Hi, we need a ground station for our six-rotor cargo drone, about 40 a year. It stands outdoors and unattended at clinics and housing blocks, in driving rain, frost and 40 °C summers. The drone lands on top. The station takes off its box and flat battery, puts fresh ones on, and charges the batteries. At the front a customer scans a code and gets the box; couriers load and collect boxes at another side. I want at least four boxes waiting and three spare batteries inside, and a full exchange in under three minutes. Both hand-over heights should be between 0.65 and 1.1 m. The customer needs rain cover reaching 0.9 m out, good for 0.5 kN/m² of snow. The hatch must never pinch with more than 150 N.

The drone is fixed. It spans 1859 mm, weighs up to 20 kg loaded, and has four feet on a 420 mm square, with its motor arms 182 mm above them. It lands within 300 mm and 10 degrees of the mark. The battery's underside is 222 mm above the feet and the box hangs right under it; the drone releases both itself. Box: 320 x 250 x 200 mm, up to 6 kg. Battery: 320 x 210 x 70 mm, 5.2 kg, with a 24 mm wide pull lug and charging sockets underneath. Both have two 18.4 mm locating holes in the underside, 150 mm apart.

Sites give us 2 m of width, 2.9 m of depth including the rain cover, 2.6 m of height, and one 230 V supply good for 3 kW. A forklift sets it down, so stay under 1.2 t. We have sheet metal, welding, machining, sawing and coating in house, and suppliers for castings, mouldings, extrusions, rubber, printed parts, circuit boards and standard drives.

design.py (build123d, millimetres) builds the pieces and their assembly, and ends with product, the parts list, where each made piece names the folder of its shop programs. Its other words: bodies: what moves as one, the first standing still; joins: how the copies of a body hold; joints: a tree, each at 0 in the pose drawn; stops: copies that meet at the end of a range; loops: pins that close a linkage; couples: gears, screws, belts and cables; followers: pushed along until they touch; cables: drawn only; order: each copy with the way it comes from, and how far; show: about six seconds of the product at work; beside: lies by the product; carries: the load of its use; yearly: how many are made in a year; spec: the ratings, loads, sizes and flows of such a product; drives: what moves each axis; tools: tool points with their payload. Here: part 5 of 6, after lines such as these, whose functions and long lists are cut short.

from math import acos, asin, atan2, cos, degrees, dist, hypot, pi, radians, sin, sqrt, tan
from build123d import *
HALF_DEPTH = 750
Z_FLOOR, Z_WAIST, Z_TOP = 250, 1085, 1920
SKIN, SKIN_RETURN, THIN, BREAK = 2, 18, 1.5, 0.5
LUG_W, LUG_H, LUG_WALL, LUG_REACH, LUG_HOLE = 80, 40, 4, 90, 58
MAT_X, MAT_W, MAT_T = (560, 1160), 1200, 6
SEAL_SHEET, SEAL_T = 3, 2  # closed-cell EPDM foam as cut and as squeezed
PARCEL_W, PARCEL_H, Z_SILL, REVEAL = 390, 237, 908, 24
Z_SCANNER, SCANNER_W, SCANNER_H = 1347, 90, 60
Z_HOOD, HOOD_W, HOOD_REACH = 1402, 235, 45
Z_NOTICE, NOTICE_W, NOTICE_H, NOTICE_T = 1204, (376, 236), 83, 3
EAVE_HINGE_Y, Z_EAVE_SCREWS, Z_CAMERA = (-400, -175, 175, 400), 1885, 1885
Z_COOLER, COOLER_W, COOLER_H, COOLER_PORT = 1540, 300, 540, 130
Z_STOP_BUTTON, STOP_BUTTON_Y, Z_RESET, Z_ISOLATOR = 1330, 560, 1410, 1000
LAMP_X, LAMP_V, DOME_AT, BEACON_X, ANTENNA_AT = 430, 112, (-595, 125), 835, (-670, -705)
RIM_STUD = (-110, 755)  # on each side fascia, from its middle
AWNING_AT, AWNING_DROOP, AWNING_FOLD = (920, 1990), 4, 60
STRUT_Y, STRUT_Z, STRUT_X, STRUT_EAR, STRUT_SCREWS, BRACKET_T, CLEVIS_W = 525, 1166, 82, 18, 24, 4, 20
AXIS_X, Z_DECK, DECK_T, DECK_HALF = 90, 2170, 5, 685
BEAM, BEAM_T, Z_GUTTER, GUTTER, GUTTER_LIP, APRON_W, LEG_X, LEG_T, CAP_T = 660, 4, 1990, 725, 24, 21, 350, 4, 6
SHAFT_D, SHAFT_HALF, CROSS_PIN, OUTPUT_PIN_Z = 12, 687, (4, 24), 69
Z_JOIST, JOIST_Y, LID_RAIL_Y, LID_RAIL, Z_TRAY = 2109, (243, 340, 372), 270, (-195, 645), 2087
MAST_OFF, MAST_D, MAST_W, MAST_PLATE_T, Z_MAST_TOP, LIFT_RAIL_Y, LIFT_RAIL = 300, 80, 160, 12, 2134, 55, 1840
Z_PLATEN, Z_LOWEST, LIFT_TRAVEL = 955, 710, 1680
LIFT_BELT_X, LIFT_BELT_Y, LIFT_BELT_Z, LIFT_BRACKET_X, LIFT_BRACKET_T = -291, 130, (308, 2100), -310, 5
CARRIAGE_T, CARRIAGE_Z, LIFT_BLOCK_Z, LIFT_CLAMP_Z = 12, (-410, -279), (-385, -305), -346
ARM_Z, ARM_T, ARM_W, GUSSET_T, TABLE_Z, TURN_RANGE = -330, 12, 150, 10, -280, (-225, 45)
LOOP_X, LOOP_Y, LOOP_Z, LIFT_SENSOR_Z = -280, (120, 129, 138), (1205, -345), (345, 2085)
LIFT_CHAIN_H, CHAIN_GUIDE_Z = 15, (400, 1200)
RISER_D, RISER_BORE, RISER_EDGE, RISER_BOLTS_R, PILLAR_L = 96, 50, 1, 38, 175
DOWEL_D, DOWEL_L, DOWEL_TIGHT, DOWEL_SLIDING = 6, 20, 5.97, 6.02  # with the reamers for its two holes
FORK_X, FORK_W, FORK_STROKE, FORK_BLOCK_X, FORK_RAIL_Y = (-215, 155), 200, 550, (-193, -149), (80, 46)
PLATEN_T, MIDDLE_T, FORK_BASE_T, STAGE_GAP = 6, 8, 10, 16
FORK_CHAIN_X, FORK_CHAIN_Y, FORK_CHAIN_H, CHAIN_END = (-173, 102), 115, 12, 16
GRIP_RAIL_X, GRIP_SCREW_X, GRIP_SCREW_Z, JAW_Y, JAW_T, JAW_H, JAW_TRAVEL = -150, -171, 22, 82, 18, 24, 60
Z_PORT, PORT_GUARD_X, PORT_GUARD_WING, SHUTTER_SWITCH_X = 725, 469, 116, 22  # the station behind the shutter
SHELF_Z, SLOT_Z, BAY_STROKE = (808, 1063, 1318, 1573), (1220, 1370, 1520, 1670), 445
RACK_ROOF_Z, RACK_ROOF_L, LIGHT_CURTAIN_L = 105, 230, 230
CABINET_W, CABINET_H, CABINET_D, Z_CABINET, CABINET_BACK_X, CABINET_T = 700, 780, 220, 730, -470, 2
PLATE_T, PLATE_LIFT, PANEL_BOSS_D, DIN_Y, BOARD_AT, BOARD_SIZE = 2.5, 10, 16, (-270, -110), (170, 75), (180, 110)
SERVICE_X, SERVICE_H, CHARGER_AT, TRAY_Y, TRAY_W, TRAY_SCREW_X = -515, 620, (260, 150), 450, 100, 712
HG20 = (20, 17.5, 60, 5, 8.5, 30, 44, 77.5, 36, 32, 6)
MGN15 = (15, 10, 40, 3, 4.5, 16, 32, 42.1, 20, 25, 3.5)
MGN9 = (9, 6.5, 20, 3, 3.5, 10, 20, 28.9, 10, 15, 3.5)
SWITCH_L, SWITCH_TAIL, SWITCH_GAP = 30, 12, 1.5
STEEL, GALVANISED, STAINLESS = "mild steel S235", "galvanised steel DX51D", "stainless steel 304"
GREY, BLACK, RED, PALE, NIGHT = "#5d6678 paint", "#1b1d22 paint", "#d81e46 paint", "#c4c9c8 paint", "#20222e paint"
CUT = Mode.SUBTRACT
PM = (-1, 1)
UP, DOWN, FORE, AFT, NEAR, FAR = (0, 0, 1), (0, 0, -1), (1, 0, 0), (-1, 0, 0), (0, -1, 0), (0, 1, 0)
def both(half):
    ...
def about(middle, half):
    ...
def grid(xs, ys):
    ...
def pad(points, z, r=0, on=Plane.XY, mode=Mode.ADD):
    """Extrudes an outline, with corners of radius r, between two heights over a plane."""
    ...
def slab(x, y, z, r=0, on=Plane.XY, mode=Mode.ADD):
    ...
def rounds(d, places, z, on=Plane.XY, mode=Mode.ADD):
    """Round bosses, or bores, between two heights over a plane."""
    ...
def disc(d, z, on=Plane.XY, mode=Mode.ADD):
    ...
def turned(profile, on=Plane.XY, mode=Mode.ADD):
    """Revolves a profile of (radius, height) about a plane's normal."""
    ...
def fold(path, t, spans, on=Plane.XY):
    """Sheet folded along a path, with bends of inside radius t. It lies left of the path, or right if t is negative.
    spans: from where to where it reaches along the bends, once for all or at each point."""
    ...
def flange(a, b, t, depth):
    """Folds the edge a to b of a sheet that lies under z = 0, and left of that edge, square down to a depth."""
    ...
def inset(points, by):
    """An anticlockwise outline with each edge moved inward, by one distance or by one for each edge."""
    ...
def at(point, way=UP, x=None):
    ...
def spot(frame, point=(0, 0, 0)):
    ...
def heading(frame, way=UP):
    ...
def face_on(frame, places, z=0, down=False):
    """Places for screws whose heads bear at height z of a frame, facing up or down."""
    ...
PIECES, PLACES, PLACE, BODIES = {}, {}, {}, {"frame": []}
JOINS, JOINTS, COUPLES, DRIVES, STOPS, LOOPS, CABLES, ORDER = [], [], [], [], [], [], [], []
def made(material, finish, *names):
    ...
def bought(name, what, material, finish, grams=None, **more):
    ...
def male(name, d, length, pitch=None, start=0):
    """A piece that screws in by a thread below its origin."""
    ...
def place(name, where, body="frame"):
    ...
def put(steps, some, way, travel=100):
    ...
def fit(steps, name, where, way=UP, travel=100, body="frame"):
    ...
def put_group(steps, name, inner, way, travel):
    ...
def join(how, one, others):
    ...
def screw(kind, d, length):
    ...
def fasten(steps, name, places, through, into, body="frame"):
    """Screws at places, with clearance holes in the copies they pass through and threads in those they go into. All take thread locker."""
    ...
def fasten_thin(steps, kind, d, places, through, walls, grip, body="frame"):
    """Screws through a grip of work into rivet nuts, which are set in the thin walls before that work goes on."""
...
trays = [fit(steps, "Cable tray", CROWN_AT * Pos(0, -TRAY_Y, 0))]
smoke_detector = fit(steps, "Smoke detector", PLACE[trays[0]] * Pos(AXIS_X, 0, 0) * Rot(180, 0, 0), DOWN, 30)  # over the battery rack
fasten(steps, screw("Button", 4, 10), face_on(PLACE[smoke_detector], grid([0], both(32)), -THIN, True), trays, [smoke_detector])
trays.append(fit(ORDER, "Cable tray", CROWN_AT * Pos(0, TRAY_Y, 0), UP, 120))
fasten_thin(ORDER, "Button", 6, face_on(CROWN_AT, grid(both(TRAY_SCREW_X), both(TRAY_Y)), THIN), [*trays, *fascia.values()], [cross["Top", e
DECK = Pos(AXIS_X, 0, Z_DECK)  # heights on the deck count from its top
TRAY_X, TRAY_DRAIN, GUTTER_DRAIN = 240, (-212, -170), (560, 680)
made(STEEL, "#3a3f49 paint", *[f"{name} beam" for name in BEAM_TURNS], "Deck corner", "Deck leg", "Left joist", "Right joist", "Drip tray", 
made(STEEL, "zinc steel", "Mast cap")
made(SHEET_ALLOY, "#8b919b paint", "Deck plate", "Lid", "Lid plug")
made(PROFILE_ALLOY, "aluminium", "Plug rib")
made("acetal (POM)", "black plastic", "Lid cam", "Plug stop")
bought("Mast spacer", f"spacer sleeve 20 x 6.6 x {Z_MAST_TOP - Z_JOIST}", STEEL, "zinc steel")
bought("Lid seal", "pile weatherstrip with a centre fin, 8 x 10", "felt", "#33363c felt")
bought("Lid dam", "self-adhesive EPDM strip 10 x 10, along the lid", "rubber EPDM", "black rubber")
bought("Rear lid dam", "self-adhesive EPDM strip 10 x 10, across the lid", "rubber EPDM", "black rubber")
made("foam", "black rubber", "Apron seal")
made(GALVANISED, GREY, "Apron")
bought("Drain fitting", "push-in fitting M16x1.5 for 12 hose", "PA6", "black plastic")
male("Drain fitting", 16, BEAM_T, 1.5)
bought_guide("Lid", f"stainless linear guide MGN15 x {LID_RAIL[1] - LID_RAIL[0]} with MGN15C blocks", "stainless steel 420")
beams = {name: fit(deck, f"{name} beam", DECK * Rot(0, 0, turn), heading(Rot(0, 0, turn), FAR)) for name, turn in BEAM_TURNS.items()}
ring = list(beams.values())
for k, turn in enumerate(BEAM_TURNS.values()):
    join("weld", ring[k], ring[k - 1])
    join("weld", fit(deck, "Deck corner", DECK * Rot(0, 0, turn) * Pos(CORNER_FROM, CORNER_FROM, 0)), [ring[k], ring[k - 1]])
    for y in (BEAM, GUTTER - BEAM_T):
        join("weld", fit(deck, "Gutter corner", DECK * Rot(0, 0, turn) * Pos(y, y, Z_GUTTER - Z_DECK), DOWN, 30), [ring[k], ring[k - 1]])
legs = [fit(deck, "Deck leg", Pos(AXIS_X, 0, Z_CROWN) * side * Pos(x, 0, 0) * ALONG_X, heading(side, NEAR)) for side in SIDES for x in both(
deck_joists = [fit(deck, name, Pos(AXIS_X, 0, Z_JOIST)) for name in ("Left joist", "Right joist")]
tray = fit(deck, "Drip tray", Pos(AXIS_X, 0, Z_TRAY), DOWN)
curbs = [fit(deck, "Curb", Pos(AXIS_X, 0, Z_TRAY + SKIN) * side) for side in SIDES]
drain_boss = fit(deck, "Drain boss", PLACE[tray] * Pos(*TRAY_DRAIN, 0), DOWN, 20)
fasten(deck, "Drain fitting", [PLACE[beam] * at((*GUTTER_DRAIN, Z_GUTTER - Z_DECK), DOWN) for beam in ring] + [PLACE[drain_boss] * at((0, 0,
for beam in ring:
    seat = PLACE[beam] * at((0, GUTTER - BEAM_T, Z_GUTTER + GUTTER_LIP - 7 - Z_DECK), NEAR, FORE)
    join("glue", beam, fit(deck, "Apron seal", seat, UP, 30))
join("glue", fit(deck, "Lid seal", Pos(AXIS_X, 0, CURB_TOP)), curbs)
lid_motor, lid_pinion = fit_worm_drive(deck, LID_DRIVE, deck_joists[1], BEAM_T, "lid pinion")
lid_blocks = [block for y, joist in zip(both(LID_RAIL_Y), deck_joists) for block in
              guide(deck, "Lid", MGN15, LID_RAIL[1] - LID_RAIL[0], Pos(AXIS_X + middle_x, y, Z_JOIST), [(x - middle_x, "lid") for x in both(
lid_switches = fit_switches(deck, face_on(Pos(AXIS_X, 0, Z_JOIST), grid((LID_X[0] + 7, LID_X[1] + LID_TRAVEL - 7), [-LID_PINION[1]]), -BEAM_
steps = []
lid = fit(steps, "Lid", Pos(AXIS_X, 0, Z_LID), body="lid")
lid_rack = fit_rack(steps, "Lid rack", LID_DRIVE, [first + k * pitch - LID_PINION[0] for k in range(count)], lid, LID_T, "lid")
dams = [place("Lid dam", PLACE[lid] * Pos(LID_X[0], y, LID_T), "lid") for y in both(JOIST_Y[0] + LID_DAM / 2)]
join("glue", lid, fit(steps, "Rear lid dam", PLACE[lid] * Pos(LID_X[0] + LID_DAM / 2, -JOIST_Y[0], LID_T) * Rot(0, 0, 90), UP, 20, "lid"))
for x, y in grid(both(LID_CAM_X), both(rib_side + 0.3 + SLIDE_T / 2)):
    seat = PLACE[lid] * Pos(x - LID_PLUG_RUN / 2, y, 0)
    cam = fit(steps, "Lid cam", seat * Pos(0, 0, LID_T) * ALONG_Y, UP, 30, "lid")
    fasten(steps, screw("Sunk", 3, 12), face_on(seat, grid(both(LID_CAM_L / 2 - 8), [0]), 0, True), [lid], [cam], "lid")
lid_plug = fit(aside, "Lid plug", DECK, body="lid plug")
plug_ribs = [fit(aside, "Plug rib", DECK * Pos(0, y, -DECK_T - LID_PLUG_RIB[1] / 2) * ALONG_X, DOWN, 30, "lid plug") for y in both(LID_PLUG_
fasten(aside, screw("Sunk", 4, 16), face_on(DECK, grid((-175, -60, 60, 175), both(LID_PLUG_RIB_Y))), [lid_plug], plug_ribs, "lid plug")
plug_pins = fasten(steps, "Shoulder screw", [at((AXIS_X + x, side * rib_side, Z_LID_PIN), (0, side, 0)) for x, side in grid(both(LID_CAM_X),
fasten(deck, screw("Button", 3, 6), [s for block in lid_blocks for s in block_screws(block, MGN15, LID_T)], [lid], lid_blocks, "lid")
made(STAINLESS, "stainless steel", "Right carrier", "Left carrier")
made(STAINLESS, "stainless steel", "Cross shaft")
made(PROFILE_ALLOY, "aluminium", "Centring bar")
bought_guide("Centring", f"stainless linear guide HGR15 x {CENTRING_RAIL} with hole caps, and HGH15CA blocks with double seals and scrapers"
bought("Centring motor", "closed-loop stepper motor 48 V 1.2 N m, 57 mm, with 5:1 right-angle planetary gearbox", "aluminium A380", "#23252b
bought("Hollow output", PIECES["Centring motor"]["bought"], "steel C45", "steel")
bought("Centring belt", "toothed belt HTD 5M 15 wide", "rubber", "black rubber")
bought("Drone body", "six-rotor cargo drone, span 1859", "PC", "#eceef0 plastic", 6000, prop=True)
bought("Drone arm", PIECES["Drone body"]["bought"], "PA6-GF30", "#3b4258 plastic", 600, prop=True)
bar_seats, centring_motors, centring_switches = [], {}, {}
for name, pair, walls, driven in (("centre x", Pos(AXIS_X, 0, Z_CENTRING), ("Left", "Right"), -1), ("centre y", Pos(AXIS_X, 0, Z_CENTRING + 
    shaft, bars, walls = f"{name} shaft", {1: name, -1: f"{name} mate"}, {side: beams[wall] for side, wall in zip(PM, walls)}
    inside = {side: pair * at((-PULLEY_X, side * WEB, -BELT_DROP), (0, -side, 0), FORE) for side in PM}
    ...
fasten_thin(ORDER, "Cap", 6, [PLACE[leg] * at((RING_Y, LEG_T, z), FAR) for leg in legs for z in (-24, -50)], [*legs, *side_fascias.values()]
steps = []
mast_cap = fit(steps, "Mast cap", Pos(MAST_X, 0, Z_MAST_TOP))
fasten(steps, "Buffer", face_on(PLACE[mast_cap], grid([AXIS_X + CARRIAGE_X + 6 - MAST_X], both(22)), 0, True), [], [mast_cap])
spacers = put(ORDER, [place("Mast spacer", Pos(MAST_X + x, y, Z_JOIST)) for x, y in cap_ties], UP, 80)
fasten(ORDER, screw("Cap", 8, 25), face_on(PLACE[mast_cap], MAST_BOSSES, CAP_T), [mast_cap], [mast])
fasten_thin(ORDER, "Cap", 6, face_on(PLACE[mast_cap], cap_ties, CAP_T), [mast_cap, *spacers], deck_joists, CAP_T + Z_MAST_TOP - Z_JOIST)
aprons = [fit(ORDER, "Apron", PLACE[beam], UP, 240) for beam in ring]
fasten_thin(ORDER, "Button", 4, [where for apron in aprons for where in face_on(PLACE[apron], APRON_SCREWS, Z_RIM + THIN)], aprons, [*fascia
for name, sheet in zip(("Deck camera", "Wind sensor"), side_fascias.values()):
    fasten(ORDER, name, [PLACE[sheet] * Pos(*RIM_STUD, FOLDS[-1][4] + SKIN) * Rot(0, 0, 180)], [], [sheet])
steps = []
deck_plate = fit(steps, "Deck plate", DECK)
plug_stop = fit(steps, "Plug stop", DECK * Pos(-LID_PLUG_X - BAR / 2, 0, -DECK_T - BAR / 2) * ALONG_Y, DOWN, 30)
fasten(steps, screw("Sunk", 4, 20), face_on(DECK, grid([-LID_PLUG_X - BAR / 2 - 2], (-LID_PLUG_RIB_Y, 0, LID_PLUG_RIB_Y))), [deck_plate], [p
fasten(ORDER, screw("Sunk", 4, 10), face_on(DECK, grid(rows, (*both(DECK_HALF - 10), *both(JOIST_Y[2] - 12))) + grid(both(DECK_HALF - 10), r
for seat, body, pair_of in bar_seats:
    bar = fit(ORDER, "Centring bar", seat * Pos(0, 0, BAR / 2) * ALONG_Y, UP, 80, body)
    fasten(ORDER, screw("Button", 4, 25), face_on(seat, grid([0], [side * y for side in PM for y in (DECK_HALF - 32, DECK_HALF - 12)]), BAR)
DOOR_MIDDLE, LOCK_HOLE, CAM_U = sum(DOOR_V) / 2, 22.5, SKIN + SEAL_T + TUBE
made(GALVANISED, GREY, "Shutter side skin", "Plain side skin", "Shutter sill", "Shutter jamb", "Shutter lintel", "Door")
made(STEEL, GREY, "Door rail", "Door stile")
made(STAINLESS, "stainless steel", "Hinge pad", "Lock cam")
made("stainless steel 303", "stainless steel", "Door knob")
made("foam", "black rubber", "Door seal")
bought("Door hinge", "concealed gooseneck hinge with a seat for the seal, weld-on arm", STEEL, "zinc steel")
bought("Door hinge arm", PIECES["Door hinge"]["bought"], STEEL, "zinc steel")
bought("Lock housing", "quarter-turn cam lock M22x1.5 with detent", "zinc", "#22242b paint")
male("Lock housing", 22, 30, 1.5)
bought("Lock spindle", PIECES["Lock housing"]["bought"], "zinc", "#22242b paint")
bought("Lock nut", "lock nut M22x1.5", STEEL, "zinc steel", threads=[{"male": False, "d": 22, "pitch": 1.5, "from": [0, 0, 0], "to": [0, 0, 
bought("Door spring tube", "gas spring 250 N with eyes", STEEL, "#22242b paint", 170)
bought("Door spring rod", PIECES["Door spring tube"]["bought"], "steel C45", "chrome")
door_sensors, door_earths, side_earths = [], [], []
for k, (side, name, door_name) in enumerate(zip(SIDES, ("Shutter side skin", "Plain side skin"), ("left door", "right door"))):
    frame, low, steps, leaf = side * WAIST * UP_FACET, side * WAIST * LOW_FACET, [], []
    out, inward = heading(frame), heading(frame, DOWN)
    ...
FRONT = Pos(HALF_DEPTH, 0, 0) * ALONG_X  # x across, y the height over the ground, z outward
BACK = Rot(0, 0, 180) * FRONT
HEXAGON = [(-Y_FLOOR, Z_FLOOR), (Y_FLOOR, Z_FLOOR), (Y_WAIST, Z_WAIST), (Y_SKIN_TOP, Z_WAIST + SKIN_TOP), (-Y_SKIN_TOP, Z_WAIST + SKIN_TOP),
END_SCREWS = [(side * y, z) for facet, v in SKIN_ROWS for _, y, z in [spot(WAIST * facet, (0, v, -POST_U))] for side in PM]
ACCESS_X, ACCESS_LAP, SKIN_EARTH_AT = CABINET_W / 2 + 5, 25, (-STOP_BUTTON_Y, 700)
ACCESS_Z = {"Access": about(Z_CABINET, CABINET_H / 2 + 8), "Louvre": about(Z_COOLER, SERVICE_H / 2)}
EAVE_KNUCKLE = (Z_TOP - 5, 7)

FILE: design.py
def end_skin():
    sheet = inset(HEXAGON, [0, 2 * SKIN, 2 * SKIN, 0, 2 * SKIN, 2 * SKIN])
    pad(sheet, (-SKIN, 0))
    for k in (1, 2, 4, 5):
        a, b = Vector(*sheet[k]), Vector(*sheet[(k + 1) % 6])
        relief = (b - a).normalized() * SKIN
        flange(tuple(a + relief)[:2], tuple(b - relief)[:2], SKIN, SKIN_RETURN)


def make_front_skin():
    with BuildPart() as p:
        end_skin()
        slab(both(PARCEL_W / 2), (Z_SILL, Z_SILL + PARCEL_H), (-SKIN, 0), 2, mode=CUT)
        slab(both(SCANNER_W / 2 - 12), about(Z_SCANNER, SCANNER_H / 2 - 5), (-SKIN, 0), 2, mode=CUT)
        rounds(14, [(0, Z_CAMERA - 25)], (-SKIN, 0), mode=CUT)
        rounds(5, [SKIN_EARTH_AT], (-SKIN, 0), mode=CUT)
        screw_holes(p, "Front skin")
    return p.part


def make_rear_skin():
    with BuildPart() as p:
        end_skin()
        for z in ACCESS_Z.values():
            slab(both(ACCESS_X), z, (-SKIN, 0), 8, mode=CUT)
        rounds(LOCK_HOLE, [(STOP_BUTTON_Y, Z_STOP_BUTTON), (STOP_BUTTON_Y, Z_RESET), (-STOP_BUTTON_Y, Z_ISOLATOR)], (-SKIN, 0), mode=CUT)
        rounds(5, [SKIN_EARTH_AT], (-SKIN, 0), mode=CUT)
        screw_holes(p, "Rear skin")
    return p.part


def lapping(kind, t):
    low, high = ACCESS_Z[kind]
    slab(both(ACCESS_X + ACCESS_LAP), (low - ACCESS_LAP, high + ACCESS_LAP), (0, t), 10)


def make_access_cover():
    with BuildPart() as p:
        lapping("Access", SKIN)
        screw_holes(p, "Access cover")
    return p.part


def make_louvre_cover():
    with BuildPart() as p:
        lapping("Louvre", SKIN)
        with BuildSketch():
            with Locations(grid([0], about(Z_COOLER, COOLER_PORT))):
                with GridLocations(86, 16, 3, 14):
                    SlotOverall(76, 8)  # air for the cooler
        extrude(amount=SKIN, mode=CUT)
        screw_holes(p, "Louvre cover")
    return p.part


def cover_seal(kind):
    with BuildPart() as p:
        lapping(kind, SEAL_SHEET)
        slab(both(ACCESS_X), ACCESS_Z[kind], (0, SEAL_SHEET), 8, mode=CUT)
        screw_holes(p, f"{kind} seal")
    return p.part


def make_access_seal():
    return cover_seal("Access")


def make_louvre_seal():
    return cover_seal("Louvre")


def make_earth_stud():
    with BuildPart() as p:
        turned([(0, 0), (2.5, 0), (2.5, 9.4), (1.9, 10), (0, 10)])
    return p.part


def make_parcel_reveal():
    x, y = PARCEL_W / 2, PARCEL_H / 2
    with BuildPart() as p:
        fold([(-x, -y), (x, -y), (x, y)], -SKIN, (-SKIN - REVEAL, -SKIN))
        slab(both(LIGHT_CURTAIN_L / 2 - 16), about(-SKIN - REVEAL / 2, 4), (x, x + SKIN), 2, Plane.YZ, CUT)  # the light curtain looks through it
        screw_holes(p, "Parcel reveal")
    return p.part


def make_scanner_hood():
    with BuildPart() as p:
        fold([(-HOOD_W / 2 - 18, -40), (-HOOD_W / 2, 0), (HOOD_W / 2, 0), (HOOD_W / 2 + 18, -40)], -SKIN, [(0, 14), (0, HOOD_REACH), (0, HOOD_REACH), (0, 14)])
    return p.part


def make_instruction_plate():
    with BuildPart() as p:
        pad([(-NOTICE_W[0] / 2, 0), (NOTICE_W[0] / 2, 0), (NOTICE_W[1] / 2, NOTICE_H), (-NOTICE_W[1] / 2, NOTICE_H)], (0, NOTICE_T), 2)
    return p.part


def make_scanner():
    with BuildPart() as p:
        slab(both(SCANNER_W / 2), both(SCANNER_H / 2), (0, 7), 4)
        slab(both(SCANNER_W / 2 - 12.5), both(SCANNER_H / 2 - 5.5), (-42, 0), 2)
        slab(both(SCANNER_W / 2 - 15), both(SCANNER_H / 2 - 6), (4, 7), 2, mode=CUT)
        screw_holes(p, "Scanner")
    return p.part


def make_scanner_window():
    with BuildPart() as p:
        slab(both(SCANNER_W / 2 - 15), both(SCANNER_H / 2 - 6), (4, 6), 2)
    return p.part


def make_camera():
    with BuildPart() as p:
        slab(both(42), (-38, 22), (0, 30), 10)
        turned([(0, 30), (29, 30), (29, 48), (24, 58), (14, 62), (14, 59), (0, 59)], Plane((0, -8, 0)))
        screw_holes(p, "Camera")
    return p.part


def make_eave_hinge():
    (z, out), seat = EAVE_KNUCKLE, Plane(FRONT.inverse() * CROWN_AT * EAVE)
    with BuildPart() as p:  # both leaves and the pin as one
        slab(both(30), (Z_EAVE_SCREWS - 24, z), (0, 2.5), 3)
        rounds(13, [(z, out)], both(30), Plane.YZ)
        slab(both(30), (6, 48), (0, 2.5), 3, seat)
        screw_holes(p, "Eave hinge")
    return p.part


def make_stop_button():
    with BuildPart() as p:
        turned([(0, -42), (11, -42), (11, 0), (15, 0), (15, 14), (10, 14), (10, 20), (20, 20), (20, 28), (14, 33), (0, 34)])
    return p.part


def make_reset_button():
    with BuildPart() as p:
        turned([(0, -42), (11, -42), (11, 0), (15, 0), (15, 10), (11, 10), (11, 13), (0, 13)])
    return p.part


def make_main_isolator():
    with BuildPart() as p:
        slab(both(24), both(30), (-62, -SKIN), 4)
        disc(22, (-SKIN, 12))
        slab(both(7), both(7), (12, 26), 3)
        screw_holes(p, "Main isolator")
    return p.part


def make_isolator_handle():
    with BuildPart() as p:
        slab(both(32), both(32), (0, 12), 6)
        disc(22, (0, 12), mode=CUT)
        disc(48, (12, 18))
        slab(both(9), both(24), (18, 34), 4)
        slab(both(7), both(7), (12, 26), 3, mode=CUT)
        screw_holes(p, "Isolator handle")
    return p.part


made(GALVANISED, GREY, "Front skin", "Rear skin", "Access cover", "Louvre cover")
made("foam", "black rubber", "Access seal", "Louvre seal")
made(GALVANISED, RED, "Parcel reveal", "Scanner hood")
made("acrylic", "#a89aa6 plastic", "Instruction plate")
bought("Scanner", "code scanner 24 V 2 W with beeper", "ABS", "#22242b plastic", 160)
bought("Scanner window", PIECES["Scanner"]["bought"], "glass", "#cfe0da plastic")
bought("Camera", "mini dome camera 24 V 3 W", "aluminium A380", "#c9cbd6 paint", 260)
bought("Eave hinge", "stainless butt hinge 60", STAINLESS, "stainless steel")
bought("Stop button", "emergency stop button M22x1.5 with two normally closed contacts 24 V", "PC", "#c0281e plastic")
male("Stop button", 22, 14, 1.5)
bought("Reset button", "key push button M22x1.5 with a normally open contact 24 V", "PC", "#2a5fa8 plastic")
male("Reset button", 22, 14, 1.5)
bought("Main isolator", "lockable isolator switch 230 V 32 A, panel mounted, with shrouded terminals", "PC V0", "#8d9096 plastic", 160)
bought("Isolator handle", PIECES["Main isolator"]["bought"], "PC V0", "#c0281e plastic", 60)

steps = []
rear_skin = fit(steps, "Rear skin", BACK)
for name, z in (("Stop button", Z_STOP_BUTTON), ("Reset button", Z_RESET)):
    fit(steps, name, BACK * Pos(STOP_BUTTON_Y, z, 0), AFT, 60)
    fit(steps, "Lock nut", BACK * Pos(STOP_BUTTON_Y, z, -SKIN - 5), FORE, 50)
seat = BACK * Pos(-STOP_BUTTON_Y, Z_ISOLATOR, 0)
isolator, isolator_handle = fit(steps, "Main isolator", seat, FORE, 40), fit(steps, "Isolator handle", seat, AFT, 40)
fasten(steps, screw("Button", 4, 20), face_on(seat, grid(both(18), both(24)), 12), [isolator_handle, rear_skin], [isolator])
skin_earths = [fit_earth_stud(steps, rear_skin, BACK * Pos(*SKIN_EARTH_AT, 0))]
for kind, (low, high) in ACCESS_Z.items():  # the lower cover is for the cabinet, the upper for the cooler and chargers
    seal, cover = fit(steps, f"{kind} seal", BACK, AFT, 20), fit(steps, f"{kind} cover", BACK * Pos(0, 0, SEAL_T), AFT, 20)
    round_it = grid(both(ACCESS_X + ACCESS_LAP / 2), (low + 30, (low + high) / 2, high - 30)) + grid(both(ACCESS_X / 2), (low - ACCESS_LAP / 2, high + ACCESS_LAP / 2))
    fasten_thin(steps, "Button", 4, face_on(BACK, round_it, SEAL_T + SKIN), [seal, cover], [rear_skin], SEAL_T + SKIN)
put_group(ORDER, "rear skin", steps, AFT, 100)
fasten_thin(ORDER, "Button", 5, face_on(BACK, END_SCREWS), [rear_skin], posts[-1, 0] + posts[-1, 1], SKIN)

steps = []
front_skin = fit(steps, "Front skin", FRONT)
reveals = [fit(steps, "Parcel reveal", FRONT * Pos(0, Z_SILL + PARCEL_H / 2, 0) * side, AFT, 40) for side in SIDES]
join("weld", front_skin, reveals)
join("weld", front_skin, fit(steps, "Scanner hood", FRONT * Pos(0, Z_HOOD, 0), FORE, 20))
light_curtains = []
for reveal in reveals:  # in front of the hatch's blade, so that a hand is seen before it gets there
    seat = PLACE[reveal] * at((PARCEL_W / 2 + SKIN, 0, -SKIN - REVEAL / 2), FORE, DOWN)
    light_curtains.append(fit(steps, "Light curtain", seat, AFT, 30))
    fasten(steps, screw("Button", 3, 8), face_on(seat, grid([0], both(LIGHT_CURTAIN_L / 2 - 8)), -SKIN, True), [reveal], light_curtains[-1:])
skin_earths.append(fit_earth_stud(steps, front_skin, FRONT * Pos(*SKIN_EARTH_AT, 0)))
join("glue", front_skin, fit(steps, "Instruction plate", FRONT * Pos(0, Z_NOTICE, 0), FORE, 20))
seat = FRONT * Pos(0, Z_SCANNER, 0)
scanner = put(steps, [place("Scanner", seat), place("Scanner window", seat)], FORE, 60)
fasten(steps, screw("Button", 3, 6), face_on(seat, grid(both(SCANNER_W / 2 - 5.5), [0]), -SKIN, True), [front_skin], scanner[:1])
camera = fit(steps, "Camera", FRONT * Pos(0, Z_CAMERA, 0), FORE, 20)
fasten(steps, screw("Button", 4, 10), face_on(PLACE[camera], grid(both(28), [-26]), -SKIN, True), [front_skin], [camera])
put_group(ORDER, "front skin", steps, FORE, 50)
fasten_thin(ORDER, "Button", 5, face_on(FRONT, END_SCREWS), [front_skin], posts[1, 0] + posts[1, 1], SKIN)
for y in EAVE_HINGE_Y:
    hinge = fit(ORDER, "Eave hinge", FRONT * Pos(y, 0, 0), (1, 0, -1), 30)
    fasten_thin(ORDER, "Button", 5, face_on(PLACE[hinge], grid(both(18), [Z_EAVE_SCREWS]), 2.5), [hinge, front_skin], [cross["Top", 1]], 2.5 + SKIN)
    fasten_thin(ORDER, "Button", 4, face_on(eave, grid(about(y, 18), [36]), 2.5), [hinge], [fascia[1]], 2.5)

for side, ear in zip(PM, awning_ears):
    seat = at((HALF_DEPTH, side * STRUT_Y, STRUT_Z), FORE, (0, side, 0))
    bracket = fit(ORDER, "Strut bracket", seat, FORE, 20)
    low, high = sorted(face_on(seat, grid([0], both(STRUT_SCREWS)), BRACKET_T), key=lambda where: where.position.Z)
    fasten_thin(ORDER, "Button", 5, [low], [bracket], [front_skin], BRACKET_T)
    fasten_thin(ORDER, "Button", 5, [high], [bracket, front_skin], [cross["Middle", 1]], BRACKET_T + SKIN)
    top, foot = ([x, side * STRUT_Y, z] for x, _, z in (STRUT_TOP, STRUT_FOOT))
    strut = put(ORDER, gas_spring("Strut", f"strut {side // 2 + 2}", top, foot, FAR, "awning", (-STRUT_STROKE, 0)), (1, 0, -0.3), 40)
    for lug, body in ((bracket, "frame"), (ear, "awning")):
        pin_at = PLACE[lug] * at((-CLEVIS_W / 2, 0, STRUT_EAR), FORE) * Pos(0, 0, -0.25)
        fit(ORDER, "Strut pin", pin_at, heading(pin_at), CLEVIS_W + 15, body)
        fit(ORDER, "Nut M6", pin_at * Pos(0, 0, -5.2), heading(pin_at, DOWN), 12, body)
joint("awning", "hinge", "frame", AWNING, FAR, (0, AWNING_FOLD), holds_by=strut)
STOPS += [{"joint": "awning", "at": angle, "between": strut} for angle in (0, AWNING_FOLD)]

lug_top = Pos(spot(PLACE[lugs[0]], (0, LUG_H / 2, LUG_HOLE)))
fit(ORDER, "Lug sleeve", lug_top, NEAR, 60)
fit(ORDER, "Nut M16", lug_top * Pos(0, 0, -LUG_H - 14.8), DOWN, 30)
fasten(ORDER, "Eye bolt", [lug_top], [], [])
mat = fit(ORDER, "Standing mat", Pos(sum(MAT_X) / 2, 0, 0), FORE, 100)
drone = put(ORDER, [place("Drone body", DECK), *(place("Drone arm", DECK * Rot(0, 0, 30 + 60 * k)) for k in range(6))], UP, 400)
join("rests", drone[0], deck_plate)

# ---------------------------------------------------------------- Cables and drain hoses

# Plugs of the IO board: edge (1 top, -1 bottom) and place along it
BOARD_PLUGS = {"Supply": (-1, -74.5), "Bus": (-1, -62), "Relays": (-1, -46), "Hatch": (-1, -22), "Bay": (-1, 18), "Shelves": (-1, 43), "Lift ends": (-1, 66),
               "Motor feed": (1, -68), "Lid": (1, -45), "Gripper": (1, -18), "Deck": (1, 22), "Safety": (1, 50), "Lamps": (1, 69)}
PLUG_ROW, PLUG_PITCH = BOARD_SIZE[1] / 2 - 8, 3.5
WAY_X, Z_TOP_WAY, Z_LOW_WAY = CABINET_BACK_X - ENTRY_Z, Z_CABINET + CABINET_H / 2, Z_CABINET - CABINET_H / 2
Z_LAID, Z_TRAYED, Z_OVER = Z_FLOOR + 6, Z_CROWN + 6, Z_CROWN + 38
POWER, SIGNAL, EARTH, HOSE, CHAIN = "black rubber", "#8a8d93 rubber", "#7fb92a plastic", "#c9d2d6 plastic", "black plastic"


def lay(d, finish, *line):
    """A cable along a line of corners, rounded to four diameters. A name in the line gives the body that carries the corners after it."""
    body, bodies, corners = "frame", [], []
    for item in line:
        if isinstance(item, str):
            body = item
        else:
            bodies.append(body)
            corners.append(Vector(*item))
    legs = [b - a for a, b in zip(corners, corners[1:])]
    backs = [0, *(max(3, 4 * d * tan(radians(a.get_angle(b)) / 2)) for a, b in zip(legs, legs[1:])), 0]
    room = [1, *(min(1, (leg.length - 1) / (a + b + 1e-9)) for leg, a, b in zip(legs, backs, backs[1:])), 1]
    backs = [back * min(a, b) for back, a, b in zip(backs, room, room[1:])]
    points = []
    for k, leg in enumerate(legs):
        run = leg.normalized()
        for j, point in ((k, corners[k] + run * backs[k]), (k + 1, corners[k + 1] - run * backs[k + 1])):
            if not points or dist(point, points[-1][1]) > 2:
                points.append([bodies[j], [round(v, 2) for v in point], [round(v, 4) for v in run]])
    CABLES.append({"d": d, "finish": finish, "through": points})


def lead(copy, point, way, far=30):
    """Where a lead leaves a piece, and its first corner."""
    return [spot(PLACE[copy], point), spot(PLACE[copy], Vector(*point) + Vector(*way) * far)]


def terminal(name, end, far=24, across=0, out=26):
    """A terminal in the top (1) or bottom (-1) of a piece of gear."""
    piece = name.rpartition("-")[0]
    high = DIN_GEAR[piece][6] if piece in DIN_GEAR else FOOTED_GEAR[piece][4]
    return lead(name, (across, end * high / 2, out), (0, end, 0), far)


def plug(name, far=40):
    edge, x = BOARD_PLUGS[name]
    return lead(board, (x, edge * PLUG_ROW, BOARD_T + 3), (0, edge, 0), far + 8)


def on_panel(*corners):
    """Corners over the mounting plate: across, up, and out from it."""
    return [spot(PANEL, corner) for corner in corners]


def way_y(side, way):
    return side * (ENTRY_X + (way - (ENTRY_WAYS - 1) / 2) * ENTRY_PITCH)


def above(side, way, z):
    """Out through the top of the cabinet, and on up to a height."""
    return [(WAY_X, way_y(side, way), Z_TOP_WAY - 34), (WAY_X, way_y(side, way), z)]


def below(side, way, z=Z_LOW_WAY + 45):
    """From a height in the cabinet out through its bottom, down to the floor."""
    return [(WAY_X, way_y(side, way), z), (WAY_X, way_y(side, way), Z_LAID)]


def past_rails(way):
    """From the IO board down the side of the cabinet, clear of the gear on the rails, and out through its bottom."""
    y = way_y(-1, 10) - 6 * (way - 7)
    return [(WAY_X, y, 658 + 6 * way), (WAY_X, y, Z_LOW_WAY + 55), *below(-1, way, Z_LOW_WAY + 20)]


def trayed(side, way, x):
    """Up the duct and along the tray to x, where it rises out of it."""
    y = side * (TRAY_Y - TRAY_W / 2 + 8 + (ENTRY_WAYS - 1 - way) * 7.5)
    return [*above(side, way, Z_OVER), (-430, y, Z_OVER), (-360, y, Z_TRAYED), (x - 60, y, Z_TRAYED), (x, y, Z_OVER)]


def link(d, finish, a, b):
    lay(d, finish, *a, *b[::-1])


def tail(switch, far=18):
    return lead(switch, (0, 0, SWITCH_TAIL), UP, far)


# Supply rails
#   230 V 16 A: mains - isolator - filter - surge arrester - 30 mA breaker - branch breakers: chargers 4.8 A, cooler 2 A, supplies 2 A (5 A at peak),
#     and through two poles of the motor contactor and its two relays the shutter, 1 A
#   48 V 20 A, 30 A peak, in 4 mm2: drive supply - drive contactor - drive breakers: 16 A to the lift driver (11 A, with the brake output) and its brake chopper,
#     which burns the 90 W of a descent; 10 A to the two servo drivers (3 A each); 10 A to the two stepper drivers (4 A each)
#   24 V 10 A: control supply - backup module with its battery - computer, router, safety relay, edge receiver, the logic of the five drivers, cameras, wind sensor, scanner and IO board
#   24 V 4 A for the hatch, lid and gripper motors: out of the IO board's plug Motor feed, through two poles of the motor contactor, and back to the bridges, which have no other supply
#   50 V 5 A: each charger to the plug of its slot, with the slot's thermistor
# IO board: bridges of 3.6 A for the lid, hatch and gripper motors, with their encoders; outputs for the shutter relays, lamps and beacon;
#   inputs for the end switches, shelf sensors, smoke detector, and the states of the stop circuit and the light curtain.
# Data: CAN runs from the computer to the IO board, and from driver to driver through all five. The scanner has its own RS-232 line to the computer.
# Stop circuit: the stop button, both door sensors and the light curtain drop both outputs of the safety relay, and with them all nine drives.
#   Output 1, which the open shutter drops too: safe torque off on the three servo drivers, and the drive contactor, which sets the lift's brake.
#   Output 2, which the shutter's safety edge drops too: the motor contactor, for hatch, lid, gripper and shutter.
#   The relay reads back both mirror contacts. After the stop button or a door it waits for the reset button.
lay(10, POWER, (*INLET_AT, Z_UNDER - 60), (*INLET_AT, 700), *lead("Main isolator-1", (-10, -30, -45), NEAR, 90)[::-1])
lay(10, POWER, *lead("Main isolator-1", (10, -30, -45), NEAR, 60), (-640, 470, 700), (-640, 470, Z_LAID + 4), (-520, 460, Z_LAID + 4), *below(1, 5, Z_CABINET + DIN_Y[0] - 28)[::-1])
lay(4, EARTH, *terminal("Terminal row-1", -1, 25, 28), *below(1, 1), (-535, EARTH_AT[1], Z_LAID - 4), spot(PLACE[floor_earth], (5, 0, 2)))
link(4, EARTH, terminal("Terminal row-1", -1, 18, -30, 14), [spot(PANEL, (*bosses[0], 6)), spot(PANEL, (*bosses[0], 24))])
lay(4, EARTH, *on_panel((*bosses[0], 6), (*bosses[0], 90)), *lead(cover_earth, (0, 0, 10), UP, 50)[::-1])
link(4, EARTH, lead(floor_earth, (0, 5, 2), FAR, 60), lead(frame_earths[0], (0, 0, 2), UP, 55))
for on_frame, on_end, on_side in zip(frame_earths, skin_earths, side_earths[::-1]):
    for stud in (on_end, on_side):
        link(4, EARTH, lead(on_frame, (0, 0, 2), UP, 22), lead(stud, (0, 0, 10), UP, 70))
for door_name, on_frame, on_door in zip(("left door", "right door"), lintel_earths, door_earths):  # with slack for the door's swing
    lay(4, EARTH, *lead(on_frame, (0, 0, 2), UP, 130), door_name, *lead(on_door, (0, 0, 2), UP, 45)[::-1])

link(8, POWER, lead("Terminal row-1", (0, 28, 26), FAR, 38), terminal("Mains filter-1", 1))
link(8, POWER, terminal("Mains filter-1", -1, 34), terminal("Surge arrester-1", -1, 31))
link(8, POWER, terminal("Surge arrester-1", 1, 31), terminal("Leakage breaker-1", 1, 34))
link(8, POWER, terminal("Leakage breaker-1", -1, 34), terminal("Branch breakers-1", -1, 34, -30))
link(4, POWER, terminal("Branch breakers-1", 1, 20, 36), terminal("Motor contactor-1", 1, 23, -14))
link(4, POWER, terminal("Motor contactor-1", -1, 21, -14), terminal("Shutter relays-1", -1, 20, -10))
link(6, POWER, terminal("Branch breakers-1", 1, 36, -36, 40), terminal("Drive supply-1", -1, 19.5, 0, 52))
link(4, POWER, terminal("Branch breakers-1", 1, 26, -18, 12), terminal("Control supply-1", -1, 26, 0, 12))
link(10, POWER, terminal("Drive supply-1", -1, 30, 30, 110), terminal("Drive contactor-1", 1, 28, 0, 52))
link(10, POWER, terminal("Drive contactor-1", -1, 48, -8, 44), terminal("Drive breakers-1", -1, 45, 12, 36))
link(4, POWER, terminal("Control supply-1", 1), terminal("Backup module-1", 1, 24, -18))
link(4, POWER, terminal("Backup module-1", 1, 24, -10, 70), terminal("Backup battery-1", -1, 30, 70, 77))
link(4, POWER, terminal("Backup module-1", -1, 18, 10, 70), terminal("Computer-1", -1, 16, -30, 60))
link(4, POWER, terminal("Backup module-1", 1, 36, 15, 12), plug("Supply", 24))
link(4, SIGNAL, terminal("Computer-1", -1, 20, 35), terminal("Router-1", -1, 25))
link(4, POWER, terminal("Router-1", -1, 18, 0, 80), terminal("Safety relay-1", 1, 18, 0, 40))
link(4, SIGNAL, terminal("Safety relay-1", -1, 18, -14, 10), terminal("Drive contactor-1", -1, 29, 14, 10))
link(4, SIGNAL, terminal("Safety relay-1", -1, 28, -7, 10), terminal("Motor contactor-1", -1, 39, 14, 10))
link(4, SIGNAL, terminal("Safety relay-1", -1, 18, 16, 26), terminal("Edge receiver-1", -1, 26))
lay(4, SIGNAL, *terminal("Safety relay-1", 1, 18, 16, 14), *on_panel((285, -190, 14), (285, 160, 14)), *plug("Safety", 30)[::-1])
lay(6, POWER, *plug("Motor feed", 24), *on_panel((25, 154, 14), (25, -192, 14)), *terminal("Motor contactor-1", 1, 30, 6, 14)[::-1])
link(4, SIGNAL, terminal("Computer-1", 1, 24, -20), plug("Bus", 24))
lay(4, SIGNAL, *plug("Relays", 24), *on_panel((176, -20, 14), (176, -195, 14)), *terminal("Shutter relays-1", 1, 34, 8, 10)[::-1])
drivers = ["Lift driver-1", "Servo driver-1", "Servo driver-2", "Stepper driver-1", "Stepper driver-2"]
for k, (d, driver) in enumerate(zip((8, 7, 7), (drivers[0], drivers[2], drivers[4]))):
    x, out = 170 + 12 * k, 20 + 11 * k
    lay(d, POWER, *terminal("Drive breakers-1", 1, 26, 18 * k - 18, out), *on_panel((x, -170, out + 12), (x, -10, out + 12), (45, 10, out + 12), (45, 135, out + 12)), *terminal(driver, -1, 35, 9, out + 12)[::-1])
for a, b in ((drivers[0], "Brake chopper-1"), (drivers[2], drivers[1]), (drivers[4], drivers[3])):
    link(7, POWER, terminal(a, -1, 30, -9, 60), terminal(b, -1, 30, 9, 60))
lay(4, SIGNAL, *terminal("Computer-1", 1, 30, -45, 50), *terminal(drivers[4], -1, 30, 0, 70)[::-1])  # CAN
lay(4, POWER, *terminal("Backup module-1", 1, 30, 15, 90), *terminal(drivers[3], -1, 30, 0, 70)[::-1])  # 24 V for their logic
for a, b in zip(drivers, drivers[1:]):  # CAN and the logic supply, looped through
    link(5, SIGNAL, terminal(a, 1, 35 - 11 * (a == drivers[0]), 11, 12), terminal(b, 1, 35, -11, 12))
lay(4, SIGNAL, *terminal("Safety relay-1", 1, 24, -14, 104), *on_panel((196, -170, 104), (150, 140, 104)), *terminal(drivers[2], -1, 36, 0, 74)[::-1])  # safe torque off
for a, b in zip(drivers, drivers[1:3]):
    link(4, SIGNAL, terminal(a, -1, 29 - 11 * (a == drivers[0]), 11, 74), terminal(b, -1, 29, -11, 74))

# Lift, turntable, fork and gripper
lift_plug = spot(PLACE[lift_motor[0]], (44, 0, -180))
lay(9, POWER, *terminal(drivers[0], -1, 40, 0, 88), *on_panel((-300, 120, 88), (-305, -200, 60)), *below(1, 10, 420), (-420, 290, Z_LAID), (-405, 220, Z_LAID + 40), (-405, 215, 410), (-405, LIFT_BELT_Y, 410), lift_plug)
LOOP_FOOT, Z_RISEN = 402, TABLE_Z + RISER_H + PILLAR_L - 25
carriage_clamp_x, z_clamped, z_slung = AXIS_X + CARRIAGE_X + CARRIAGE_T / 2, Z_PLATEN + LOOP_Z[1], Z_PLATEN + ARM_Z - 55


def hanging(y):
    return [(LOOP_X, -y, LOOP_FOOT), "lift", (carriage_clamp_x, -y, LOOP_FOOT)]


def looped(y, rise):
    """Behind the mast, down through its clamp, in the energy chain up to the carriage, and over to the arm."""
    return [(-400, -y, LOOP_Z[0] + rise), (LOOP_X, -y, LOOP_Z[0] + rise), *hanging(y), (carriage_clamp_x, -y, z_clamped + 35), (-116, -y, z_clamped + 35), (-116, -y, z_slung), (-60, -y, z_slung)]


def risen(y, z):
    """Under the arm, and up through the bore of the turntable."""
    return [(AXIS_X - 10, -70 + y, z), (AXIS_X + y, -40, z), (AXIS_X + y, 0, z), "turntable", (AXIS_X + y, 0, Z_PLATEN + Z_RISEN)]


# The lift's three cables run in a hanging energy chain, R50, 15 high and 1026 long, whose fixed end lies at the middle of the travel; it is drawn as its two side bands
for y in (LOOP_Y[0] - 12, LOOP_Y[-1] + 10):
    lay(LIFT_CHAIN_H, CHAIN, (LOOP_X, -y, LOOP_Z[0] - 22), *hanging(y), (carriage_clamp_x, -y, z_clamped - 22))
# The gripper's lead runs in an energy chain, 12 high, that unrolls from its tray for all of the fork's stroke; it is drawn round
z_laid, z_carried, x_bend = Z_FORK_BASE - FORK_BASE_T + FORK_CHAIN_H / 2, -PLATEN_T - FORK_CHAIN_H / 2, FORK_X[0] + 11
fork_chain = [spot(FORK, (x_bend, FORK_CHAIN_Y, z_laid)), "platen", spot(FORK, (x_bend, FORK_CHAIN_Y, z_carried))]
lay(FORK_CHAIN_H - 1, CHAIN, "turntable", spot(PLACE[chain_ends[0]], (-CHAIN_END / 2, 0, 0)), *fork_chain, spot(PLACE[chain_ends[1]], (-CHAIN_END / 2, 0, 0)))
lay(7, POWER, *terminal(drivers[1], 1, 30), *above(1, 0, LOOP_Z[0] - 10), (-440, 120, LOOP_Z[0] + 60), *looped(LOOP_Y[0], 60), *lead(stage[0], (TABLE_MOTOR_X, -20, -70), NEAR, 60)[::-1])
lay(7, POWER, *terminal(drivers[2], 1, 30, 0, 40), *above(1, 1, LOOP_Z[0] - 10), (-440, 130, LOOP_Z[0] + 72), *looped(LOOP_Y[1], 72), *risen(-5, z_slung),
    *[spot(FORK, (x, y, Z_RISEN)) for x, y in ((0, -85), (-90, -85), (-90, -20))])
lay(4, SIGNAL, *plug("Gripper"), *above(-1, 0, LOOP_Z[0]), *looped(LOOP_Y[2], 45), *risen(6, z_slung - 8),
    *[spot(FORK, (x, FORK_CHAIN_Y, z)) for x, z in ((0, Z_RISEN), (150, Z_RISEN), (150, z_laid))], *fork_chain,
    *[spot(FORK, point) for point in ((-150, FORK_CHAIN_Y, z_carried), (-150, 160, z_carried), (GRIP_SCREW_X, 160, z_carried), (GRIP_SCREW_X, 160, GRIP_SCREW_Z - 12))])
lay(4, SIGNAL, "turntable", *tail(fork_switch), spot(FORK, (-100, 45, -88)), spot(FORK, (-100, 20, -88)))
low_sensor = lead("Block sensor-1", (-12, 0, 6), AFT, 60)
lay(4, SIGNAL, *plug("Lift ends", 18), *past_rails(10), (-380, -200, Z_LAID), (-340, -130, low_sensor[0][2]), *low_sensor[::-1])
lay(4, SIGNAL, *lead("Block sensor-1", (-7, 9, 6), FAR, 20), (-245, -84, 420), (-245, -84, LIFT_SENSOR_Z[1] - 60), *lead("Block sensor-2", (-7, -9, 6), NEAR, 20)[::-1])

# Deck
lay(7, POWER, *terminal(drivers[3], 1, 34, 0, 56), *above(1, 2, Z_OVER + 30), (-400, -100, Z_OVER + 30), (-320, -480, Z_OVER + 30), *lead(centring_motors["centre x"], (160, 0, 36), FORE, 45)[::-1])
lay(7, POWER, *terminal(drivers[4], 1, 42, 0, 66), *trayed(1, 11, 620), *lead(centring_motors["centre y"], (160, 0, 36), FORE, 60)[::-1])
lay(5, SIGNAL, *plug("Lid", 60), *above(-1, 1, Z_OVER + 15), (-430, 200, Z_OVER + 15), (-200, 306, Z_OVER + 15), *lead(lid_motor[0], (-108, 0, -20), AFT, 60)[::-1])
deck_switches = [*centring_switches["centre y"], *lid_switches, *centring_switches["centre x"]]
lay(4, SIGNAL, *plug("Deck", 50), *above(-1, 2, Z_OVER + 90), *tail(deck_switches[1], 41)[::-1])
lay(4, SIGNAL, *tail(deck_switches[1], 26), (-513, -145, 2066), (-513, -545, 2066), *tail(deck_switches[0], 26)[::-1])
for a, b in ((0, 2), (2, 3), (3, 4), (4, 5)):
    link(4, SIGNAL, tail(deck_switches[a], 26), tail(deck_switches[b], 18))
lay(4, SIGNAL, *tail(deck_switches[5], 30), (AXIS_X + 155, -560, 1990), (AXIS_X + 120, -560, 1900), *lead(smoke_detector, (48, 0, 9), FORE, 40)[::-1])

# Chargers and cooler
for k, (side, z) in enumerate(grid((1, -1), both(CHARGER_AT[1]))):
    x, y = -545 - 12 * (z > 0), side * (CHARGER_AT[0] - 88)
    feed = terminal("Branch breakers-1", 1, 32, 9 * k - 9, 36) + [(-640, 24 - 9 * k, 534), (-640, side * (265 + 9 * (z > 0)), 800), (-600, side * (265 + 9 * (z > 0)), 1040)]
    lay(7, POWER, *feed, *above(side, 8 + (z > 0), 1185), (x, y, 1215), (x, y, Z_COOLER + z - 80), (x, side * (CHARGER_AT[0] - 60), Z_COOLER + z - 80))
    run_y = -625 - 9 * k
    tap = lead(charging_plugs[k], (0, 36, -9), FAR, -run_y - FORK_STROKE - 36)
    lay(7, "#e07a1f rubber", (x - 12, side * (CHARGER_AT[0] - 60), Z_COOLER + z - 40), (x - 12, y - side * 12, Z_COOLER + z - 40), (x - 12, y - side * 12, 1150 + 9 * k), (-450, y - side * 12, 1150 + 9 * k),
        (-430, -520, SLOT_Z[0] - 9), (-330, run_y, SLOT_Z[0] - 9), *[(-150, run_y, z - 9) for z in (SLOT_Z[0], SLOT_Z[k]) if k], *tap[::-1])
lay(7, POWER, *terminal("Branch breakers-1", 1, 32, -27, 36), (-652, 42, 534), (-652, 250, 800), (-652, 256, Z_TOP_WAY - 34), *above(1, 6, 1175), (-600, 80, 1175), (-600, 80, Z_COOLER - COOLER_H / 2))

# Shutter, hatch, shelves and stop circuit
lay(7, POWER, *terminal("Shutter relays-1", -1, 58, 6), *below(-1, 0, 380), (-530, -330, Z_LAID), (-530, -500, Z_LAID), (-530, -580, 900), *lead(tubular[0], (0, 0, 0), DOWN, 68)[::-1])
lay(5, SIGNAL, *plug("Hatch", 36), *past_rails(7), (-300, -250, Z_LAID), (480, -150, Z_LAID), (678, 0, Z_LAID), *lead(hatch_motor[0], (-108, 0, -20), AFT, 300)[::-1])
shelf_taps = [[lead(sensor, (10, y, -6), FORE, 75) for y in both(4)] for sensor in shelf_sensors]
lay(4, SIGNAL, *plug("Bay", 30), *past_rails(8), (-300, -262, Z_LAID), (480, -162, Z_LAID), (640, 32, Z_LAID), *tail(hatch_switches[1], 30)[::-1])
link(4, SIGNAL, tail(hatch_switches[1]), tail(hatch_switches[0]))
lay(4, SIGNAL, *tail(hatch_switches[0], 30), (600, -60, 800), (413, -218, 800), *shelf_taps[5][0][::-1])
lay(4, SIGNAL, *plug("Shelves", 24), *past_rails(9), (-460, -200, Z_LAID), (-460, 360, Z_LAID), (100, 420, Z_LAID), (308, 428, Z_LAID), *shelf_taps[0][0][::-1])
for a, b in ((0, 1), (1, 2), (2, 3), (5, 4)):
    link(4, SIGNAL, shelf_taps[a][1], shelf_taps[b][0])
lay(4, SIGNAL, *lead("Block sensor-1", (-12, 4, 6), AFT, 60), (-340, -200, Z_LAID), (-128, -428, Z_LAID), *shelf_taps[6][0][::-1])
curtain_ends = [lead(bar, (0, side * LIGHT_CURTAIN_L / 2, 4.5), (0, side, 0), 60) for side, bar in zip(PM, light_curtains)]
lay(4, SIGNAL, *terminal("Safety relay-1", -1, 20, 0, 60), *below(-1, 1, 375), (-300, -240, Z_LAID), (480, -140, Z_LAID), (600, -120, Z_LAID), (678, -160, 400), (736, -180, 480), *curtain_ends[1][::-1])
link(4, SIGNAL, *curtain_ends)
lay(4, SIGNAL, *terminal("Safety relay-1", -1, 26, 6, 80), *below(-1, 2, 368), (-300, -420, Z_LAID), (-160, -420, Z_LAID), (SHUTTER_SWITCH_X, -430, Z_LAID), *lead(shutter_switch, (-12, 0, 6), AFT, 60)[::-1])
stop_back = lead("Stop button-1", (0, 0, -42), DOWN, 30)
lay(5, SIGNAL, *terminal("Safety relay-1", 1, 24, 6, 90), (-590, -305, 540), (-590, -305, 1040), *above(-1, 11, 1180), (-520, -540, 1250), *stop_back[::-1])
link(4, SIGNAL, lead("Stop button-1", (0, 6, -42), DOWN, 22), lead("Reset button-1", (0, 0, -42), DOWN, 22))
lay(4, SIGNAL, *lead("Stop button-1", (6, 0, -42), DOWN, 22), (-600, -720, 1235), *lead(door_sensors[0], (-12, 0, 6), AFT, 30)[::-1])
lay(4, SIGNAL, *lead("Stop button-1", (-6, 0, -42), DOWN, 22), (-670, -500, 1205), (-470, -400, 1205), (-470, 400, 1205), *lead(door_sensors[1], (-12, 0, 6), AFT, 30)[::-1])

# Scanner, cameras, lamps, beacon and antenna
lay(5, SIGNAL, *terminal("Computer-1", 1, 42, 45, 60), (-560, -250, 740), (-560, -250, 1020), *trayed(-1, 5, 600), (660, -380, Z_OVER), (660, -330, 1830), (725, -300, 1800), (725, -300, Z_SCANNER), (725, -32, Z_SCANNER))
lay(5, SIGNAL, *terminal("Router-1", 1, 30, 12, 50), (-545, -270, 1020), *trayed(-1, 6, 560), (640, -300, Z_OVER), (660, -40, Z_OVER - 30), *lead(camera, (0, -25, 0), DOWN, 90)[::-1])
lay(4, SIGNAL, *terminal("Router-1", 1, 30, 12, 70), (-560, -282, 1020), *trayed(-1, 7, 600), (690, -600, Z_TRAYED + 4), spot(eave, (DOME_AT[0], 0, -12)), spot(dome_at, (0, 0, -16)), spot(dome_at))
lay(4, POWER, *terminal("Router-1", 1, 30, -12, 80), (-570, -294, 1020), *above(-1, 10, Z_OVER), (ANTENNA_AT[0], -620, Z_OVER - 12), (*ANTENNA_AT, Z_OVER + 25), spot(antenna_at, (0, 0, -12)))
for k, (name, sheet) in enumerate(zip(("Deck camera-1", "Wind sensor-1"), side_fascias.values())):
    down_eave = [spot(PLACE[sheet] * SIDE_EAVE, (-RIM_STUD[0], v, -u)) for v, u in ((LAMP_V, 9), (4, 9), (-55, 56))]
    lay(4, SIGNAL, *terminal("Computer-1", 1, 42, 20 + 10 * k, 60), (-610, 175 + 10 * k, 740), (-610, 175 + 10 * k, 1040), *above(1, 3 + k, Z_OVER + 20), (-420, 500 * PM[k], Z_OVER + 20),
        *down_eave[::-1], spot(PLACE[name], (0, 0, -12)))
lamp_taps = [[spot(PLACE[lamp], (x, -14, -10)), spot(PLACE[lamp], (x, 4 - LAMP_V, -10)), spot(PLACE[lamp], (x, -LAMP_V - 55, -56))] for lamp in lamps for x in both(4)]
lay(4, SIGNAL, *plug("Lamps", 26), (-520, -235, 900), *above(-1, 3, Z_OVER + 8), (-380, -520, Z_OVER + 8), *lamp_taps[0][::-1])
link(4, SIGNAL, lamp_taps[1], lamp_taps[2])
lay(4, SIGNAL, *lamp_taps[3], (526, -520, Z_OVER + 10), (526, 520, Z_OVER + 10), *lamp_taps[4][::-1])
link(4, SIGNAL, lamp_taps[5], lamp_taps[6])
lay(4, SIGNAL, *plug("Lamps", 20), (-530, -240, 890), *trayed(-1, 4, 620), (705, -650, Z_TRAYED + 8), (715, -745, 1991), (760, -770, 2060), *lead("Beacon base-1", (0, 0, 0), DOWN, 30)[::-1])

# Rain from the gutters and the drip tray runs out through the floor
for beam, (x, y) in zip(ring, DRAIN_AT):
    top = spot(PLACE[beam], (*GUTTER_DRAIN, Z_GUTTER - Z_DECK - 6))
    lay(12, HOSE, top, *([(*top[:2], Z_OVER - 16), (x, y, Z_OVER - 22)] if dist(top[:2], (x, y)) > 1 else []), (x, y, Z_UNDER - 30))
drip = (AXIS_X + TRAY_DRAIN[0], TRAY_DRAIN[1])
lay(12, HOSE, (*drip, Z_TRAY - CAP_T - 6), (*drip, 2020), (*DRAIN_AT[4], 2000), (*DRAIN_AT[4], Z_UNDER - 30))

# ---------------------------------------------------------------- Assembly

if __name__ == "__main__":
    assembly = Compound(children=[
        *copies("Nut M3", make_nut(3, 5.5, 2.4)),  # Nut M3
        *copies("Nut M5", make_nut(5, 8, 4.7)),  # Nut M5
        *copies("Nut M6", make_nut(6, 10, 5.2)),  # Nut M6
        *copies("Nut M12", make_nut(12, 18, 10.8)),  # Nut M12
        *copies("Nut M16", make_nut(16, 24, 14.8)),  # Nut M16
        *copies("Nut M20", make_nut(20, 30, 18)),  # Nut M20
        *copies("Rivet nut M4", make_rivet_nut(4)),  # Rivet nut M4
        *copies("Rivet nut M5", make_rivet_nut(5)),  # Rivet nut M5
        *copies("Rivet nut M6", make_rivet_nut(6)),  # Rivet nut M6
        *copies("Slot nut", make_slot_nut()),  # Slot nut
        *copies("Shoulder screw", make_shoulder_screw(10)),  # Shoulder screw
        *copies("Stop pin", make_shoulder_screw(20)),  # Stop pin
        *copies("Strut pin", make_shoulder_screw(CLEVIS_W)),  # Strut pin
        *copies("Washer M5", make_ring(5.3, 10, (0, 1))),  # Washer M5
        *copies("Wide washer M5", make_ring(5.3, 15, (0, 1.2))),  # Wide washer M5
        *copies("Dowel", make_pin(DOWEL_D, DOWEL_L)),  # Dowel
        *copies("Diamond pin", make_diamond_pin()),  # Diamond pin
        *copies("Cross pin", make_pin(*CROSS_PIN)),  # Cross pin
        *copies("Switch nut", make_nut(8, 13, 4)),  # Switch nut
        *copies("Proximity switch", make_proximity_switch()),  # Proximity switch
        *copies("Buffer", make_buffer()),  # Buffer
        *copies("Small pulley", make_pulley("Small")),  # Small pulley
        *copies("Small idler", make_idler("Small")),  # Small idler
        *copies("Small idler stud", make_idler_stud("Small")),  # Small idler stud
        *copies("Small belt clamp", make_belt_clamp("Small")),  # Small belt clamp
        *copies("Medium pulley", make_pulley("Medium")),  # Medium pulley
        *copies("Medium idler", make_idler("Medium")),  # Medium idler
        *copies("Medium idler stud", make_idler_stud("Medium")),  # Medium idler stud
        *copies("Medium belt clamp", make_belt_clamp("Medium")),  # Medium belt clamp
        *copies("Large pulley", make_pulley("Large")),  # Large pulley
        *copies("Large idler", make_idler("Large")),  # Large idler
        *copies("Large idler stud", make_idler_stud("Large")),  # Large idler stud
        *copies("Large belt clamp", make_belt_clamp("Large")),  # Large belt clamp
        *copies("Flange bearing", make_flange_bearing()),  # Flange bearing
        *copies("Bearing insert", make_bearing_insert()),  # Bearing insert
        *copies("Worm motor", make_worm_motor()),  # Worm motor
        *copies("Worm motor shaft", make_output(6, 17)),  # Worm motor shaft
        *copies("Pinion", make_pinion()),  # Pinion
        *copies("Floor", make_floor()),  # Floor
        *copies("Side channel", make_side_channel()),  # Side channel
        *copies("End channel", make_end_channel()),  # End channel
        *copies("Corner post", make_corner_post()),  # Corner post
        *copies("Foot plate", make_foot_plate()),  # Foot plate
        *copies("Fork pocket", make_fork_pocket()),  # Fork pocket
        *copies("Floor joist", make_floor_joist()),  # Floor joist
        *copies("Lifting lug", make_lifting_lug()),  # Lifting lug
        *copies("Mast pad", make_mast_pad()),  # Mast pad
        *copies("Standing mat", make_standing_mat()),  # Standing mat
        *copies("Levelling foot", make_levelling_foot()),  # Levelling foot
        *copies("Eye bolt", make_eye_bolt()),  # Eye bolt
        *copies("Lug sleeve", make_lug_sleeve()),  # Lug sleeve
        *copies("Grommet", make_grommet()),  # Grommet
        *copies("Lower post", make_lower_post()),  # Lower post
        *copies("Upper post", make_upper_post()),  # Upper post
        *copies("Rear rack stay", make_rear_rack_stay()),  # Rear rack stay
        *copies("Front rack stay", make_front_rack_stay()),  # Front rack stay
        *copies("Door jamb", make_door_jamb()),  # Door jamb
        *copies("Door lintel", make_door_lintel()),  # Door lintel
        *copies("Bottom cross tube", make_bottom_cross_tube()),  # Bottom cross tube
        *copies("Bottom side tube", make_bottom_side_tube()),  # Bottom side tube
        *copies("Middle cross tube", make_middle_cross_tube()),  # Middle cross tube
        *copies("Middle side tube", make_middle_side_tube()),  # Middle side tube
        *copies("Top cross tube", make_top_cross_tube()),  # Top cross tube
        *copies("Top side tube", make_top_side_tube()),  # Top side tube
        *copies("Spring boss", make_spring_boss()),  # Spring boss
        *copies("Block sensor", make_block_sensor("Block sensor")),  # Block sensor
        *copies("Cable clamp", make_cable_clamp()),  # Cable clamp
        *copies("Chain guide", make_chain_guide()),  # Chain guide
        *copies("Mast", make_mast()),  # Mast
        *copies("Mast foot", make_mast_foot()),  # Mast foot
        *copies("Drive bracket", make_drive_bracket()),  # Drive bracket
        *copies("Idler bracket", make_idler_bracket()),  # Idler bracket
        *copies("Carriage plate", make_carriage_plate()),  # Carriage plate
        *copies("Carriage arm", make_carriage_arm()),  # Carriage arm
        *copies("Gusset", make_gusset()),  # Gusset
        *copies("Lift rail", make_rail(HG20, LIFT_RAIL)),  # Lift rail
        *copies("Lift block", make_block("Lift block", HG20)),  # Lift block
        *copies("Lift motor", make_lift_motor()),  # Lift motor
        *copies("Lift motor shaft", make_output(14, 38, 15)),  # Lift motor shaft
        *copies("Lift belt", make_belt("Large", LIFT_SPAN)),  # Lift belt
        *copies("Rotary stage", make_rotary_stage()),  # Rotary stage
        *copies("Rotary table", make_rotary_table()),  # Rotary table
        *copies("Riser", make_riser()),  # Riser
        *copies("Fork base", make_fork_base()),  # Fork base
        *copies("Middle stage", make_middle_stage()),  # Middle stage
        *copies("Platen", make_platen()),  # Platen
        *copies("Belt anchor", make_belt_anchor()),  # Belt anchor
        *copies("Chain tray", make_chain_tray()),  # Chain tray
        *copies("Chain end", make_chain_end()),  # Chain end
        *copies("Locating cone", make_locating_cone()),  # Locating cone
        *copies("Fork rail", make_rail(MGN15, FORK_L)),  # Fork rail
        *copies("Fork block", make_block("Fork block", MGN15)),  # Fork block
        *copies("Fork motor", make_fork_motor()),  # Fork motor
        *copies("Fork motor shaft", make_output(6, 24)),  # Fork motor shaft
        *copies("Pillar", make_pillar()),  # Pillar
        *copies("Fork belt", make_belt("Small", FORK_SPAN)),  # Fork belt
        *copies("Cargo box", make_cargo_box()),  # Cargo box
        *copies("Jaw", make_jaw()),  # Jaw
        *copies("Screw support", make_screw_support()),  # Screw support
        *copies("Gripper mount", make_gripper_mount()),  # Gripper mount
        *copies("Jaw pad", make_jaw_pad()),  # Jaw pad
        *copies("Gripper rail", make_rail(MGN9, FORK_W - 4)),  # Gripper rail
        *copies("Gripper block", make_block("Gripper block", MGN9)),  # Gripper block
        *copies("Lead screw", make_lead_screw()),  # Lead screw
        *copies("Lead nut", make_lead_nut()),  # Lead nut
        *copies("Coupling", make_coupling()),  # Coupling
        *copies("Gripper motor", make_gripper_motor()),  # Gripper motor
        *copies("Gripper motor shaft", make_output(4, 17, 5)),  # Gripper motor shaft
        *copies("Bearing inner ring", make_ring(5, 8.5, (0, 5))),  # Bearing inner ring
        *copies("Bearing outer ring", make_ring(8.56, 16, (0, 5))),  # Bearing outer ring
        *copies("Shelf upright", make_shelf_upright()),  # Shelf upright
        *copies("Bay upright", make_bay_upright()),  # Bay upright
        *copies("Cabinet upright", make_cabinet_upright()),  # Cabinet upright
        *copies("Left rack cheek", make_left_rack_cheek()),  # Left rack cheek
        *copies("Right rack cheek", make_right_rack_cheek()),  # Right rack cheek
        *copies("Rack roof", make_rack_roof()),  # Rack roof
        *copies("Ledge", make_ledge()),  # Ledge
        *copies("Bay liner", make_bay_liner()),  # Bay liner
        *copies("Bay floor", make_bay_floor()),  # Bay floor
        *copies("Box guide", make_box_guide()),  # Box guide
        *copies("Port guard", make_port_guard()),  # Port guard
        *copies("Battery", make_battery()),  # Battery
        *copies("Charging plug", make_charging_plug()),  # Charging plug
        *copies("Shelf sensor", make_shelf_sensor()),  # Shelf sensor
        *copies("Light curtain", make_light_curtain()),  # Light curtain
        *copies("Hatch plate", make_hatch_plate()),  # Hatch plate
